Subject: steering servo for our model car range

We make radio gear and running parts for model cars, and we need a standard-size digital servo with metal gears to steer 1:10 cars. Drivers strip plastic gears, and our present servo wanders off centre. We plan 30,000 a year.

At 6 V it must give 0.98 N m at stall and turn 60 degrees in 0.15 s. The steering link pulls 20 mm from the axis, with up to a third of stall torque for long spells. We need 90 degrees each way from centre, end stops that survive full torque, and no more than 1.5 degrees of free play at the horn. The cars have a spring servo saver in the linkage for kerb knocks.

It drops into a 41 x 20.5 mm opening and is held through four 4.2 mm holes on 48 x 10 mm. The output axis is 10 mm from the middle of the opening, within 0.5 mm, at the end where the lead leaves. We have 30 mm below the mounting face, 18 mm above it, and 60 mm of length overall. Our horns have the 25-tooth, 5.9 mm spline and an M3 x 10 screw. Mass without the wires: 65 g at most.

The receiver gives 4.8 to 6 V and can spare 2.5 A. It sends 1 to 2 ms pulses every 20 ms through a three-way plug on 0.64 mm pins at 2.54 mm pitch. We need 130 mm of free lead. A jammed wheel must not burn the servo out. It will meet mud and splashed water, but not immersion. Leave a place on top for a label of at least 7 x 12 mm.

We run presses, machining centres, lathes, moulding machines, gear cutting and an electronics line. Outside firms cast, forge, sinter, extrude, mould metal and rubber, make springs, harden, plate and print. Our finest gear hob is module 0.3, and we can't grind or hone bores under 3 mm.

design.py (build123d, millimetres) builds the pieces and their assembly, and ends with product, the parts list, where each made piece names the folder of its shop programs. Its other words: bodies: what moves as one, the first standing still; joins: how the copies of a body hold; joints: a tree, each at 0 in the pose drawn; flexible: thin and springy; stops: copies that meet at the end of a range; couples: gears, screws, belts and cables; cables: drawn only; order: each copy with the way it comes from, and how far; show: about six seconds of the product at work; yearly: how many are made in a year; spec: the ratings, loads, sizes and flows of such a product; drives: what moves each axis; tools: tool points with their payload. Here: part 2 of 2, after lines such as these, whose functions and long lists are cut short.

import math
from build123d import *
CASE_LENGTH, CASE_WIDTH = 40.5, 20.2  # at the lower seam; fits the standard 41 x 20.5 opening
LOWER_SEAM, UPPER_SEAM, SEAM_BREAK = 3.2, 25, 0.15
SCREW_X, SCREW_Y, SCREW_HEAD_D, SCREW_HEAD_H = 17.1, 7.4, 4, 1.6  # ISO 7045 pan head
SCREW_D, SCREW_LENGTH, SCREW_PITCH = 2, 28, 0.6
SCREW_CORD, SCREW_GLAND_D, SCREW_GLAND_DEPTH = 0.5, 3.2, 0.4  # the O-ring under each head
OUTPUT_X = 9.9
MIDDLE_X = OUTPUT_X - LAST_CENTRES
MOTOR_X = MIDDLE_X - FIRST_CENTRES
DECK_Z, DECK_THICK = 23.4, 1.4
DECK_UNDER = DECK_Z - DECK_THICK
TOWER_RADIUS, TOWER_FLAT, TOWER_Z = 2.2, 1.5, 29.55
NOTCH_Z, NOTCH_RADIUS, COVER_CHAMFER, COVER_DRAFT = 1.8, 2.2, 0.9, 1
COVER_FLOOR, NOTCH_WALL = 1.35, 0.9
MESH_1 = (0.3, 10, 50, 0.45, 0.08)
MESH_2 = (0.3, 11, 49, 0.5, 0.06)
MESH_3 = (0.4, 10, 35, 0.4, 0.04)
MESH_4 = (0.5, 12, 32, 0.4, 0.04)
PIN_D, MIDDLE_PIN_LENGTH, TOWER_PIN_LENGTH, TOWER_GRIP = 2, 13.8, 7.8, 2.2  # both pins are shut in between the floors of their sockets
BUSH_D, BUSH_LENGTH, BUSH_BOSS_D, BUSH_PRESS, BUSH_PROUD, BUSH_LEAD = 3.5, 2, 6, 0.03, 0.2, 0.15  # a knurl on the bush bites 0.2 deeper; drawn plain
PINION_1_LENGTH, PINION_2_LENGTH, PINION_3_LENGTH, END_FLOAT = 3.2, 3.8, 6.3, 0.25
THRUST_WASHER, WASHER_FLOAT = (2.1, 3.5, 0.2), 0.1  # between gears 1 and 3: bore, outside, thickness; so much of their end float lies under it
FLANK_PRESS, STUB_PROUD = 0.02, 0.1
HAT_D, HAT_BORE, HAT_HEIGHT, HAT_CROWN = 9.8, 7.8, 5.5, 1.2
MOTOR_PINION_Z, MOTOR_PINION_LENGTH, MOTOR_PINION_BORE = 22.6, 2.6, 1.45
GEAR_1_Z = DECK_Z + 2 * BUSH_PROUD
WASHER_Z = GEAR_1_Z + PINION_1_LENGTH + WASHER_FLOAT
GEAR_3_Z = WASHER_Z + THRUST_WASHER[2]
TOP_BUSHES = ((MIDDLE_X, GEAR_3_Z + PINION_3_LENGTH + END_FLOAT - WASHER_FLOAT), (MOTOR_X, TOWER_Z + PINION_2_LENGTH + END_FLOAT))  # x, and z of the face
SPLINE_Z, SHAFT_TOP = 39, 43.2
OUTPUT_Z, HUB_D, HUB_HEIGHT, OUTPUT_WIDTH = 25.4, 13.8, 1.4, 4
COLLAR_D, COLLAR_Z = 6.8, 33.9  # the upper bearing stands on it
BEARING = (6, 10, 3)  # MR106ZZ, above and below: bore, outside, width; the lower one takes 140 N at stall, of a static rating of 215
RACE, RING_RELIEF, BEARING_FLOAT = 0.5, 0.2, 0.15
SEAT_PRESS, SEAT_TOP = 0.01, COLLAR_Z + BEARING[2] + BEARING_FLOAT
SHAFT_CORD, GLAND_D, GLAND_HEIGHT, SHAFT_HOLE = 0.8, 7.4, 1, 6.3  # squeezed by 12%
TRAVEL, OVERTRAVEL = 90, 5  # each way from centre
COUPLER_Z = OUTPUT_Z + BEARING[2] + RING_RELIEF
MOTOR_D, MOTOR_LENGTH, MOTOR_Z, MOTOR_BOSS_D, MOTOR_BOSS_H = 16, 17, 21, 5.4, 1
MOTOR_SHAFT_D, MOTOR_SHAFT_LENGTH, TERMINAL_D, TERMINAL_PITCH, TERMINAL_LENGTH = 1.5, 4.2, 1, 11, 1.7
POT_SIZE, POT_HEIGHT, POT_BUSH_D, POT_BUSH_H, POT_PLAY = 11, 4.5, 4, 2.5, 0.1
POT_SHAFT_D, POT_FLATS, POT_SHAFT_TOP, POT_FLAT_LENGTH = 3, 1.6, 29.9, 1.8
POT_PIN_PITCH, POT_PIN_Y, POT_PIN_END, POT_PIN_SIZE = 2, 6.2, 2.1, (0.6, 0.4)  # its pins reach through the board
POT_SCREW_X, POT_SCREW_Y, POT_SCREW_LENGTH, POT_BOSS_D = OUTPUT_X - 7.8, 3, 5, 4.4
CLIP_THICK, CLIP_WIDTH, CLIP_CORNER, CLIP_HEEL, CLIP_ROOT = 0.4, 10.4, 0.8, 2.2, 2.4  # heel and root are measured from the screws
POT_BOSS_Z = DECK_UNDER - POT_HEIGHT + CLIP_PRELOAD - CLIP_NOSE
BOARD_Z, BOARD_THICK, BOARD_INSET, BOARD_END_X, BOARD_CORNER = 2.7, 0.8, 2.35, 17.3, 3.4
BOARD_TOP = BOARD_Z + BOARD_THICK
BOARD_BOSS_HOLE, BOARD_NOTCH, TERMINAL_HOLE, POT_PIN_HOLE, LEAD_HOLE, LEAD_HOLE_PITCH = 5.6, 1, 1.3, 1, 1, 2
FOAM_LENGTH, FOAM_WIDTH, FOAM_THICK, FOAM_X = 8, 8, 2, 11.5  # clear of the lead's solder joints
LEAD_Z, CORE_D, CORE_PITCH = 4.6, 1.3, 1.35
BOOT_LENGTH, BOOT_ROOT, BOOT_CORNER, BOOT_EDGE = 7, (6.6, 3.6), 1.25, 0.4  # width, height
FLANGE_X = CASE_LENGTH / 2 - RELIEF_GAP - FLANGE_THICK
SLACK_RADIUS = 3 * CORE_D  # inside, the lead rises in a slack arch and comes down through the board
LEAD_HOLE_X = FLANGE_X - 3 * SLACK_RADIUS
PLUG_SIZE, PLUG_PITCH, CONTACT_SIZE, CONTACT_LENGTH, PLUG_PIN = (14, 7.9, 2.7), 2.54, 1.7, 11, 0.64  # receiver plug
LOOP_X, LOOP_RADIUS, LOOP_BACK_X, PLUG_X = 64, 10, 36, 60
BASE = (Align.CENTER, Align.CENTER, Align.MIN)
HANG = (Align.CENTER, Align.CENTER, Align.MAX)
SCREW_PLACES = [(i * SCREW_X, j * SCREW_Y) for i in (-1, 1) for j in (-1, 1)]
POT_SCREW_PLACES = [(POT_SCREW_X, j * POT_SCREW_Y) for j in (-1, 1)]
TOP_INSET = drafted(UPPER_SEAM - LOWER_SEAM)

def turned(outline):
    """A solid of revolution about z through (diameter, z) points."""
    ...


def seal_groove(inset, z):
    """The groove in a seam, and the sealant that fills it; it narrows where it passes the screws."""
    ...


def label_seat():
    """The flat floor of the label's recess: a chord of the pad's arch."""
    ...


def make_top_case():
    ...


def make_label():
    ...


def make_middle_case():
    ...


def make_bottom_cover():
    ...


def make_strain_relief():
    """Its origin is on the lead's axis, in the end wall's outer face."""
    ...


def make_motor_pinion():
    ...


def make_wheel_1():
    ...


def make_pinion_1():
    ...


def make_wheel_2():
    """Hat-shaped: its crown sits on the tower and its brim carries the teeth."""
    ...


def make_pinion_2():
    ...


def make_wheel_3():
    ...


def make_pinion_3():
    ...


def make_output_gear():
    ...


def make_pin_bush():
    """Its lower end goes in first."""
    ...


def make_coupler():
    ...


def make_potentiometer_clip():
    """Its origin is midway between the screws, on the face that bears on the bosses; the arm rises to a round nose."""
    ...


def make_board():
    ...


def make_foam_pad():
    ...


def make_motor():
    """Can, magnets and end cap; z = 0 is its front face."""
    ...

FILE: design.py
def make_motor_rotor():
    back, core = -MOTOR_LENGTH, MOTOR_D - 5.6
    with BuildPart() as rotor:
        add(turned([(0, back - 0.25), (MOTOR_SHAFT_D, back - 0.25), (MOTOR_SHAFT_D, back + 2), (3.5, back + 2), (3.5, back + 4.5), (core - 2, back + 4.5), (core, back + 6),
                    (core, -3), (core - 2, -1.5), (3, -1.5), (3, -0.8), (MOTOR_SHAFT_D, -0.8), (MOTOR_SHAFT_D, MOTOR_SHAFT_LENGTH - 0.15), (MOTOR_SHAFT_D - 0.3, MOTOR_SHAFT_LENGTH), (0, MOTOR_SHAFT_LENGTH)]))
        with PolarLocations(core / 2, 3):
            Box(4, 1.2, MOTOR_LENGTH, align=HANG, mode=Mode.SUBTRACT)
    return rotor.part


def make_potentiometer():
    """z = 0 is the face that bears on the deck."""
    with BuildPart() as pot:
        with BuildSketch():
            RectangleRounded(POT_SIZE, POT_SIZE, 0.8)
        extrude(amount=-POT_HEIGHT)
        Cylinder(POT_BUSH_D / 2, POT_BUSH_H, align=BASE)
        with Locations((0, 0, 1 - POT_HEIGHT)):
            Cylinder(POT_SHAFT_D / 2 + 0.02, POT_HEIGHT + POT_BUSH_H, align=BASE, mode=Mode.SUBTRACT)
            Cylinder(POT_SIZE / 2 - 1, 1.5, align=BASE, mode=Mode.SUBTRACT)
        with Locations((0, POT_PIN_Y, 1 - POT_HEIGHT)), GridLocations(POT_PIN_PITCH, 0, 3, 1):
            Box(*POT_PIN_SIZE, DECK_UNDER + 1 - POT_HEIGHT - POT_PIN_END, align=HANG)
            Box(POT_PIN_SIZE[0], 1, POT_PIN_SIZE[1], align=(Align.CENTER, Align.MAX, Align.MAX))
    return pot.part


def make_potentiometer_shaft():
    top, foot = POT_SHAFT_TOP - DECK_UNDER, 1.05 - POT_HEIGHT
    with BuildPart() as shaft:
        add(turned([(0, foot), (POT_SIZE - 3, foot), (POT_SIZE - 3, foot + 1.4), (POT_SHAFT_D, foot + 1.4), (POT_SHAFT_D, top - 0.2), (POT_SHAFT_D - 0.4, top), (0, top)]))
        with Locations((0, 0, top)), GridLocations(POT_FLATS + 2, 0, 2, 1):
            Box(2, POT_SHAFT_D, POT_FLAT_LENGTH, align=HANG, mode=Mode.SUBTRACT)
    return shaft.part


def make_inner_ring(bore, outer, width):
    with BuildPart() as ring:
        add(turned([(bore, 0.15), (bore + 0.3, 0), (bore + 2 * RACE, 0), (bore + 2 * RACE, width), (bore + 0.3, width), (bore, width - 0.15)]))
    return ring.part


def make_outer_ring(bore, outer, width):
    """With its balls and shields."""
    face, shield_d = outer - 2 * RACE, bore + 2 * RACE + 0.02
    with BuildPart() as ring:
        add(turned([(shield_d, 0.2), (face, 0.2), (face, 0), (outer - 0.3, 0), (outer, 0.15), (outer, width - 0.15), (outer - 0.3, width), (face, width), (face, width - 0.2), (shield_d, width - 0.2)]))
    return ring.part


def make_pin(d, length):
    with BuildPart() as pin:
        Cylinder(d / 2, length, align=BASE)
        chamfer(pin.edges().filter_by(GeomType.CIRCLE), d / 10)
    return pin.part


def make_washer(bore, outer, thick):
    with BuildPart() as washer:
        Cylinder(outer / 2, thick, align=BASE)
        Hole(bore / 2)
    return washer.part


def make_screw(length):
    """Thread-forming screw with a cross recess; the shank points to -z."""
    with BuildPart() as screw:
        Cylinder(SCREW_HEAD_D / 2, SCREW_HEAD_H, align=BASE)
        fillet(screw.edges().group_by(Axis.Z)[-1], 0.4)
        Cylinder(SCREW_D / 2, length, align=HANG)
        chamfer(screw.edges().group_by(Axis.Z)[0], 0.3)
        for plane in (Plane.XZ, Plane.YZ):
            with BuildSketch(plane):
                Polygon((-1.1, SCREW_HEAD_H), (-0.4, 0.4), (0.4, 0.4), (1.1, SCREW_HEAD_H), align=None)
            extrude(amount=0.25, both=True, mode=Mode.SUBTRACT)
    return screw.part


def make_o_ring(bore, cord):
    with BuildPart() as ring:
        Torus((bore + cord) / 2, cord / 2)
    return ring.part


def make_plug_housing():
    """The wires enter at x = 0."""
    length, width, height = PLUG_SIZE
    with BuildPart() as plug:
        Box(length, width, height, align=(Align.MIN, Align.CENTER, Align.CENTER))
        chamfer(plug.edges().filter_by(Axis.X).group_by(Axis.Z)[0], 0.5)  # the bevels key it in the receiver
        with GridLocations(0, PLUG_PITCH, 1, 3):
            Box(length - 1, CONTACT_SIZE, CONTACT_SIZE, align=(Align.MIN, Align.CENTER, Align.CENTER), mode=Mode.SUBTRACT)
            Box(length, PLUG_PIN + 0.3, PLUG_PIN + 0.3, align=(Align.MIN, Align.CENTER, Align.CENTER), mode=Mode.SUBTRACT)
            with Locations((length - 5, 0)):
                Box(3, CONTACT_SIZE - 0.4, height, align=BASE, mode=Mode.SUBTRACT)
    return plug.part


def make_plug_contact():
    """Crimp barrel, socket and barb; x = 0 is the barrel's mouth."""
    with BuildPart() as contact:
        Box(CONTACT_LENGTH, CONTACT_SIZE, CONTACT_SIZE, align=(Align.MIN, Align.CENTER, Align.CENTER))
        with BuildSketch(Plane.YZ):
            Circle(CORE_PITCH / 2)
        extrude(amount=3, mode=Mode.SUBTRACT)
        with Locations((CONTACT_LENGTH, 0)):
            Box(6, PLUG_PIN, PLUG_PIN, align=(Align.MAX, Align.CENTER, Align.CENTER), mode=Mode.SUBTRACT)
        with BuildSketch(Plane.XZ):
            Polygon((CONTACT_LENGTH - 5.5, CONTACT_SIZE / 2), (CONTACT_LENGTH - 3.5, CONTACT_SIZE / 2), (CONTACT_LENGTH - 5.5, CONTACT_SIZE / 2 + 0.35), align=None)
        extrude(amount=0.4, both=True)
    return contact.part


# ---------------------------------------------------------------- assembly


def in_mesh(teeth, mate_teeth, mate_turn, toward):
    """The turn of a gear that meshes with a mate lying in the direction toward."""
    return toward - (0.5 - (toward + 180 - mate_turn) * mate_teeth / 360) % 1 * 360 / teeth


GEAR_3_TURN = in_mesh(MESH_4[1], MESH_4[2], 0, 0)
GEAR_2_TURN = in_mesh(MESH_3[1], MESH_3[2], GEAR_3_TURN, 0)
GEAR_1_TURN = in_mesh(MESH_2[1], MESH_2[2], GEAR_2_TURN, 180)
MOTOR_TURN = in_mesh(MESH_1[1], MESH_1[2], GEAR_1_TURN, 0)
PLUG_Y, PLUG_Z, CONTACT_X = -4 * LOOP_RADIUS, PLUG_SIZE[2] / 2, PLUG_X + PLUG_SIZE[0] - 1 - CONTACT_LENGTH


def at(x, z, turn=0.0, y=0.0, flip=False):
    return Location((x, y, z), (0, 0, turn)) * Rotation(180 * flip, 0, 0)


if __name__ == "__main__":
    bush, case_screw, screw_ring, contact = make_pin_bush(), make_screw(SCREW_LENGTH), make_o_ring(SCREW_D, SCREW_CORD), make_plug_contact()
    inner_ring, outer_ring, pot_screw = make_inner_ring(*BEARING), make_outer_ring(*BEARING), make_screw(POT_SCREW_LENGTH)
    assembly = Compound(children=[
        Location() * make_middle_case(),  # Middle case-1
        Location() * make_top_case(),  # Top case-1
        Location() * make_bottom_cover(),  # Bottom cover-1
        Location(label_seat()) * make_label(),  # Label-1
        at(CASE_LENGTH / 2, LEAD_Z) * make_strain_relief(),  # Strain relief-1
        Location() * seal_groove(TOP_INSET, UPPER_SEAM),  # Upper seal-1
        Location() * seal_groove(0, LOWER_SEAM),  # Lower seal-1
        *[at(x, NOTCH_Z, y=y, flip=True) * case_screw for x, y in SCREW_PLACES],  # Case screw
        *[at(x, NOTCH_Z + SCREW_GLAND_DEPTH / 2, y=y) * screw_ring for x, y in SCREW_PLACES],  # Screw seal
        at(MOTOR_X, MOTOR_Z) * make_motor(),  # Motor-1
        at(MOTOR_X, MOTOR_Z) * make_motor_rotor(),  # Motor rotor-1
        at(MOTOR_X, MOTOR_PINION_Z + MOTOR_PINION_LENGTH, MOTOR_TURN, flip=True) * make_motor_pinion(),  # Motor pinion-1
        at(MIDDLE_X, GEAR_1_Z - BUSH_LENGTH) * bush,  # Pin bush-1
        *[at(x, z + BUSH_LENGTH, flip=True) * bush for x, z in TOP_BUSHES],  # Pin bush
        at(MIDDLE_X, GEAR_1_Z - BUSH_LENGTH) * make_pin(PIN_D, MIDDLE_PIN_LENGTH),  # Middle pin-1
        at(MOTOR_X, TOWER_Z - TOWER_GRIP) * make_pin(PIN_D, TOWER_PIN_LENGTH),  # Tower pin-1
        at(MIDDLE_X, GEAR_1_Z, GEAR_1_TURN) * make_pinion_1(),  # First pinion-1
        at(MIDDLE_X, GEAR_1_Z + STUB_PROUD, GEAR_1_TURN) * make_wheel_1(),  # First wheel-1
        at(MIDDLE_X, WASHER_Z) * make_washer(*THRUST_WASHER),  # Thrust washer-1
        at(MOTOR_X, TOWER_Z, GEAR_2_TURN) * make_pinion_2(),  # Second pinion-1
        at(MOTOR_X, TOWER_Z + STUB_PROUD + HAT_CROWN - HAT_HEIGHT, GEAR_2_TURN) * make_wheel_2(),  # Second wheel-1
        at(MIDDLE_X, GEAR_3_Z + PINION_3_LENGTH, GEAR_3_TURN, flip=True) * make_pinion_3(),  # Third pinion-1
        at(MIDDLE_X, GEAR_3_Z + PINION_3_LENGTH - STUB_PROUD, GEAR_3_TURN, flip=True) * make_wheel_3(),  # Third wheel-1
        at(OUTPUT_X, OUTPUT_Z) * make_output_gear(),  # Output gear-1
        at(OUTPUT_X, COUPLER_Z) * make_coupler(),  # Coupler-1
        at(OUTPUT_X, OUTPUT_Z) * inner_ring,  # Lower bearing inner-1
        at(OUTPUT_X, OUTPUT_Z) * outer_ring,  # Lower bearing outer-1
        at(OUTPUT_X, COLLAR_Z) * inner_ring,  # Upper bearing inner-1
        at(OUTPUT_X, COLLAR_Z) * outer_ring,  # Upper bearing outer-1
        at(OUTPUT_X, SEAT_TOP + GLAND_HEIGHT / 2) * make_o_ring(BEARING[0], SHAFT_CORD),  # Shaft seal-1
        at(OUTPUT_X, DECK_UNDER) * make_potentiometer(),  # Potentiometer-1
        at(OUTPUT_X, DECK_UNDER) * make_potentiometer_shaft(),  # Potentiometer shaft-1
        at(POT_SCREW_X, POT_BOSS_Z) * make_potentiometer_clip(),  # Potentiometer clip-1
        *[at(x, POT_BOSS_Z - CLIP_THICK, y=y, flip=True) * pot_screw for x, y in POT_SCREW_PLACES],  # Potentiometer screw
        at(0, BOARD_Z) * make_board(),  # Board-1
        at(FOAM_X, COVER_FLOOR) * make_foam_pad(),  # Foam pad-1
        at(PLUG_X, PLUG_Z, y=PLUG_Y) * make_plug_housing(),  # Plug housing-1
        *[at(CONTACT_X, PLUG_Z, y=PLUG_Y + k * PLUG_PITCH) * contact for k in (1, 0, -1)],  # Plug contact
    ])


def lead_core(k, colour):
    """One core of the lead, from its hole in the board to its contact in the plug; k is 1, 0 or -1 across the ribbon."""
    y, floor, r, s = k * CORE_PITCH, CORE_D / 2, LOOP_RADIUS, SLACK_RADIUS
    way = [((LEAD_HOLE_X, k * LEAD_HOLE_PITCH, BOARD_TOP), (0, 0, 1)), ((LEAD_HOLE_X, y, LEAD_Z + s), (0, 0, 1)), ((LEAD_HOLE_X + s, y, LEAD_Z + 2 * s), (1, 0, 0)),
           ((FLANGE_X - s, y, LEAD_Z + s), (0, 0, -1)), ((FLANGE_X, y, LEAD_Z), (1, 0, 0)),
           ((CASE_LENGTH / 2 + BOOT_LENGTH, y, LEAD_Z), (1, 0, 0)), ((LOOP_BACK_X - 2, y, LEAD_Z - 1.5), (1, 0, -0.25)), ((LOOP_BACK_X + r, y, floor), (1, 0, 0)),
           ((LOOP_X, y, floor), (1, 0, 0)), ((LOOP_X + r + y, -r, floor), (0, -1, 0)), ((LOOP_X, -2 * r - y, floor), (-1, 0, 0)),
           ((LOOP_BACK_X, -2 * r - y, floor), (-1, 0, 0)), ((LOOP_BACK_X - r + y, -3 * r, floor), (0, -1, 0)), ((LOOP_BACK_X, PLUG_Y + y, floor), (1, 0, 0)),
           ((PLUG_X - r, PLUG_Y + y, floor), (1, 0, 0)), ((PLUG_X, PLUG_Y + k * PLUG_PITCH, PLUG_Z), (1, 0, 0)), ((CONTACT_X + 3, PLUG_Y + k * PLUG_PITCH, PLUG_Z), (1, 0, 0))]
    return {"d": CORE_D, "finish": f"{colour} plastic", "through": [["frame", point, direction] for point, direction in way]}


def hinge(name, x, **more):
    return {"name": name, "type": "hinge", "on": "frame", "moves": name, "at": [x, 0, DECK_Z], "axis": [0, 0, 1], **more}


def couple(follows, drive, mesh, between):
    return {"follows": follows, "drive": drive, "ratio": -mesh[2] / mesh[1], "between": between}


def put(*copies, way=1, travel=20, **more):
    return {"put": list(copies), "from": [0, 0, way], "travel": travel, **more}


def forming_thread(length, threaded):
    return [{"male": True, "d": SCREW_D, "pitch": -SCREW_PITCH, "from": [0, 0, threaded - length], "to": [0, 0, -length]}]


CASE_FINISH = "#3a3d3d plastic"
MOTOR = "brushed DC motor 16 x 17, 6 V, 14800 rpm, 8.64 mN m and 2.45 A at stall, knurled shaft 1.5, locating hole 1.6 in its face"
POT = "servo potentiometer 11 mm, 5 kilohm, 220 degrees, long pins"
BALL_BEARING = "ball bearing MR106ZZ 6 x 10 x 3"
PLUG = "servo plug, 3 crimped sockets at 2.54 mm, 3 A"
GEAR_GREASE = "lithium gear grease with MoS2, NLGI 2, on teeth, pins, bores and end faces"  # 0.3 g in all; it also keeps the bare steel from rusting
SEAL_GREASE = "silicone grease on the O-ring"
STALL_TORQUE, SPEED = 0.98, 427  # N m and degrees a second at 6 V: 7.6 mN m at the controller's 2.15 A limit x 208 x 62% or more when greased, 14800 rpm / 208

product = {
    "name": "Digital metal gear servo",
    "yearly": 30000,
    "pieces": {
        "Middle case": {"folder": "middle_case", "material": "PA6-GF30", "finish": CASE_FINISH},
        "Top case": {"folder": "top_case", "material": "PA6-GF30", "finish": CASE_FINISH},
        "Bottom cover": {"folder": "bottom_cover", "material": "PA6-GF30", "finish": CASE_FINISH},
        "Label": {"folder": "label", "material": "PET", "finish": "#0b4f9c plastic"},
        "Strain relief": {"folder": "strain_relief", "material": "rubber NBR", "finish": "black rubber"},
        "Motor pinion": {"folder": "motor_pinion", "material": "brass C360", "finish": "brass"},
        "First wheel": {"folder": "first_wheel", "material": "brass C360", "finish": "brass"},
        "First pinion": {"folder": "first_pinion", "material": "case-hardening steel 16MnCr5", "finish": "steel"},
        "Second wheel": {"folder": "second_wheel", "material": "alloy steel 42CrMo4", "finish": "steel"},
        "Second pinion": {"folder": "second_pinion", "material": "case-hardening steel 16MnCr5", "finish": "steel"},
        "Third wheel": {"folder": "third_wheel", "material": "case-hardening steel 16MnCr5", "finish": "steel"},
        "Third pinion": {"folder": "third_pinion", "material": "case-hardening steel 16MnCr5", "finish": "steel"},
        "Output gear": {"folder": "output_gear", "material": "case-hardening steel 16MnCr5", "finish": "nickel"},
        "Pin bush": {"folder": "pin_bush", "material": "brass C360", "finish": "brass"},
        "Coupler": {"folder": "coupler", "material": "acetal (POM)", "finish": "white plastic"},
        "Potentiometer clip": {"folder": "potentiometer_clip", "material": "stainless spring steel 301", "finish": "stainless steel", "flexible": True},
        "Board": {"folder": "board", "material": "FR4", "finish": "green plastic"},
        "Foam pad": {"folder": "foam_pad", "material": "foam", "finish": "dark grey foam"},
        "Motor": {"bought": MOTOR, "material": "steel", "finish": "zinc steel", "grams": 11.5},
        "Motor rotor": {"bought": MOTOR, "material": "steel", "finish": "copper", "grams": 5.3},
        "Potentiometer": {"bought": POT, "material": "PBT-GF30", "finish": "dark green plastic", "grams": 1.1},
        "Potentiometer shaft": {"bought": POT, "material": "brass", "finish": "brass", "grams": 0.6},
        "Potentiometer screw": {"bought": "thread-forming pan-head screw 2 x 5, cross recess", "material": "steel", "finish": "zinc steel", "threads": forming_thread(POT_SCREW_LENGTH, POT_SCREW_LENGTH)},
        "Case screw": {"bought": "thread-forming pan-head screw 2 x 28, cross recess", "material": "steel", "finish": "nickel", "threads": forming_thread(SCREW_LENGTH, 8)},
        "Middle pin": {"bought": "hardened ground pin 2 x 13.8, DIN 5402", "material": "bearing steel 100Cr6", "finish": "steel"},
        "Tower pin": {"bought": "hardened ground pin 2 x 7.8, DIN 5402", "material": "bearing steel 100Cr6", "finish": "steel"},
        "Thrust washer": {"bought": "nylon shim washer 2.1 x 3.5 x 0.2", "material": "PA6", "finish": "white plastic"},
        "Upper bearing inner": {"bought": BALL_BEARING, "material": "bearing steel 100Cr6", "finish": "steel", "grams": 0.25},
        "Upper bearing outer": {"bought": BALL_BEARING, "material": "bearing steel 100Cr6", "finish": "steel", "grams": 0.5},
        "Lower bearing inner": {"bought": BALL_BEARING, "material": "bearing steel 100Cr6", "finish": "steel", "grams": 0.25},
        "Lower bearing outer": {"bought": BALL_BEARING, "material": "bearing steel 100Cr6", "finish": "steel", "grams": 0.5},
        "Upper seal": {"bought": "neutral low-volatile silicone sealant, bead 1 x 109", "material": "silicone rubber", "finish": "black rubber"},
        "Lower seal": {"bought": "neutral low-volatile silicone sealant, bead 1 x 110", "material": "silicone rubber", "finish": "black rubber"},
        "Shaft seal": {"bought": "ORING 6x0.8"},
        "Screw seal": {"bought": "ORING 2x0.5"},
        "Plug housing": {"bought": PLUG, "material": "PA6", "finish": "black plastic", "grams": 0.2},
        "Plug contact": {"bought": PLUG, "material": "phosphor bronze", "finish": "gold", "grams": 0.1},
    },
    "bodies": {
        "frame": ["Middle case-1"],
        "output": ["Output gear-1", "Coupler-1", "Lower bearing outer-1", "Upper bearing inner-1", "Potentiometer shaft-1"],
        "gear 3": ["Third pinion-1", "Third wheel-1"],
        "gear 2": ["Second pinion-1", "Second wheel-1"],
        "gear 1": ["First pinion-1", "First wheel-1"],
        "rotor": ["Motor rotor-1", "Motor pinion-1"],
    },
    "joins": [
        ["Pin bush-1", "Middle case-1", "press"], ["Pin bush-2", "Top case-1", "press"], ["Pin bush-3", "Top case-1", "press"],
        ["Upper bearing outer-1", "Top case-1", "press"],  # a light push fit: the seat's shoulder and the shaft's collar shut it in
        ["Motor-1", "Middle case-1", "glue"], ["Motor-1", "Board-1", "solder"], ["Potentiometer-1", "Board-1", "solder"],
        ["Label-1", "Top case-1", "glue"], ["Foam pad-1", "Bottom cover-1", "glue"],
        ["Upper seal-1", "Middle case-1", "glue"], ["Upper seal-1", "Top case-1", "glue"],
        ["Lower seal-1", "Bottom cover-1", "glue"], ["Lower seal-1", "Middle case-1", "glue"],
        ["Motor pinion-1", "Motor rotor-1", "press"], ["First pinion-1", "First wheel-1", "press"],
        ["Second pinion-1", "Second wheel-1", "press"], ["Third pinion-1", "Third wheel-1", "press"],
        ["Coupler-1", "Output gear-1", "press"],
    ],
    "joints": [
        hinge("output", OUTPUT_X, range=[-TRAVEL - OVERTRAVEL, TRAVEL + OVERTRAVEL]),  # stop to stop; the controller keeps within TRAVEL
        hinge("gear 3", MIDDLE_X), hinge("gear 2", MOTOR_X), hinge("gear 1", MIDDLE_X), hinge("rotor", MOTOR_X),
    ],
    "stops": [{"joint": "output", "at": side * (TRAVEL + OVERTRAVEL), "between": ["Output gear-1", "Top case-1"]} for side in (-1, 1)],
    "couples": [
        couple("gear 3", "output", MESH_4, ["Third pinion-1", "Output gear-1"]),
        couple("gear 2", "gear 3", MESH_3, ["Second pinion-1", "Third wheel-1"]),
        couple("gear 1", "gear 2", MESH_2, ["First pinion-1", "Second wheel-1"]),
        couple("rotor", "gear 1", MESH_1, ["Motor pinion-1", "First wheel-1"]),
    ],
    "drives": [{"joint": "output", "by": ["Motor-1", "Motor rotor-1"], "rated": round(STALL_TORQUE / 3, 2), "peak": STALL_TORQUE, "speed": SPEED, "brake": False}],
    "tools": [{"on": "Output gear-1", "at": [OUTPUT_X, 0, SHAFT_TOP], "payload_kg": 1.7}],  # not a weight but a link's lasting side pull, 16.5 N on a 20 mm horn
    # Rails: 4.8 to 6 V from the receiver, 2 A at stall, over the red and black cores (22 AWG, plug 3 A) to J1 and through the slow 2 A fuse F1;
    #   3.3 V, 10 mA, from the regulator U2 for the controller U1 and the potentiometer.
    # Motor: bridge Q1 to Q4 (4 A), its terminals soldered through the board at M1. Each gate has its own line: between pulses both low sides are on,
    #   so that the motor's current circles in the bridge and brakes it.
    # Stall and reversal: U1 reads the motor's current at the shunt R7 and throttles the bridge to hold it to 2.15 A.
    #   It folds a stall back to 0.76 A (1.4 W) after 2 s, and switches off above 3 A.
    # Potentiometer: its three pins are soldered through the board at J2, the wiper to U1's converter. Pulse input: the white core to J1, through R1 to U1.
    # No holding brake and no stop button: the drive ends when the receiver's power is switched off.
    "cables": [lead_core(1, "white"), lead_core(0, "red"), lead_core(-1, "black")],
    "order": [
        put("Middle case-1"),
        put("Pin bush-1"),
        put("Tower pin-1"),
        put("Potentiometer-1", "Potentiometer shaft-1", way=-1, travel=30),
        put("Potentiometer clip-1", way=-1),
        put("Potentiometer screw-1", "Potentiometer screw-2", way=-1),
        {"group": "motor", "steps": [put("Motor-1", "Motor rotor-1"), put("Motor pinion-1")]},
        put("@motor", way=-1, travel=30),
        # The lead is threaded into the strain relief, fixed there with cyanoacrylate and soldered to the board on the bench.
        # The board goes onto its pegs, and the pins of motor and potentiometer are then soldered from below.
        put("Strain relief-1", "Board-1", way=-1),
        {"group": "gear 1", "steps": [put("First wheel-1"), put("First pinion-1")]},
        {"put": ["@gear 1"], "path": [[0.25, 0, 0], [0, 0, 20]], "grease": GEAR_GREASE},  # down past the tower, then across into mesh
        put("Middle pin-1", grease=GEAR_GREASE),
        {"group": "gear 2", "steps": [put("Second wheel-1"), put("Second pinion-1")]},
        put("@gear 2", grease=GEAR_GREASE),
        put("Thrust washer-1"),
        {"group": "output", "steps": [put("Output gear-1"), put("Coupler-1", way=-1), put("Lower bearing inner-1", "Lower bearing outer-1", way=-1)]},
        put("@output", grease=GEAR_GREASE),
        {"group": "gear 3", "steps": [put("Third wheel-1"), put("Third pinion-1", way=-1)]},
        put("@gear 3", grease=GEAR_GREASE),
        put("Upper bearing inner-1", "Upper bearing outer-1"),
        put("Shaft seal-1", grease=SEAL_GREASE),  # still free, it clears the spline; the top case's gland then closes on it
        put("Upper seal-1", travel=25),  # both seals are laid as wet beads; the case screws go in before they set
        {"group": "top", "steps": [put("Top case-1"), put("Pin bush-2", "Pin bush-3", way=-1)]},
        put("@top", travel=25),
        {"group": "bottom", "steps": [put("Bottom cover-1"), put("Foam pad-1"), put(*[f"Screw seal-{k}" for k in (1, 2, 3, 4)], way=-1), put("Lower seal-1")]},
        put("@bottom", way=-1),
        put(*[f"Case screw-{k}" for k in (1, 2, 3, 4)], way=-1, travel=32),
        put("Label-1", travel=10),
        put("Plug housing-1", *[f"Plug contact-{k}" for k in (1, 2, 3)]),
    ],
    "show": [
        {"move": {"output": 45}, "seconds": 0.8}, {"move": {"output": -45}, "seconds": 1.2}, {"move": {"output": TRAVEL}, "seconds": 1.4},
        {"move": {"output": -TRAVEL}, "seconds": 1.8}, {"move": {"output": 0}, "seconds": 1},
    ],
    "spec": {
        "grams": 57,
        "volts": 6, "watts": 12,
        "loads": [{"joint": "output", "newton_metres": STALL_TORQUE}],
        "mates": [["Output gear-1", "M3"]],
    },
}
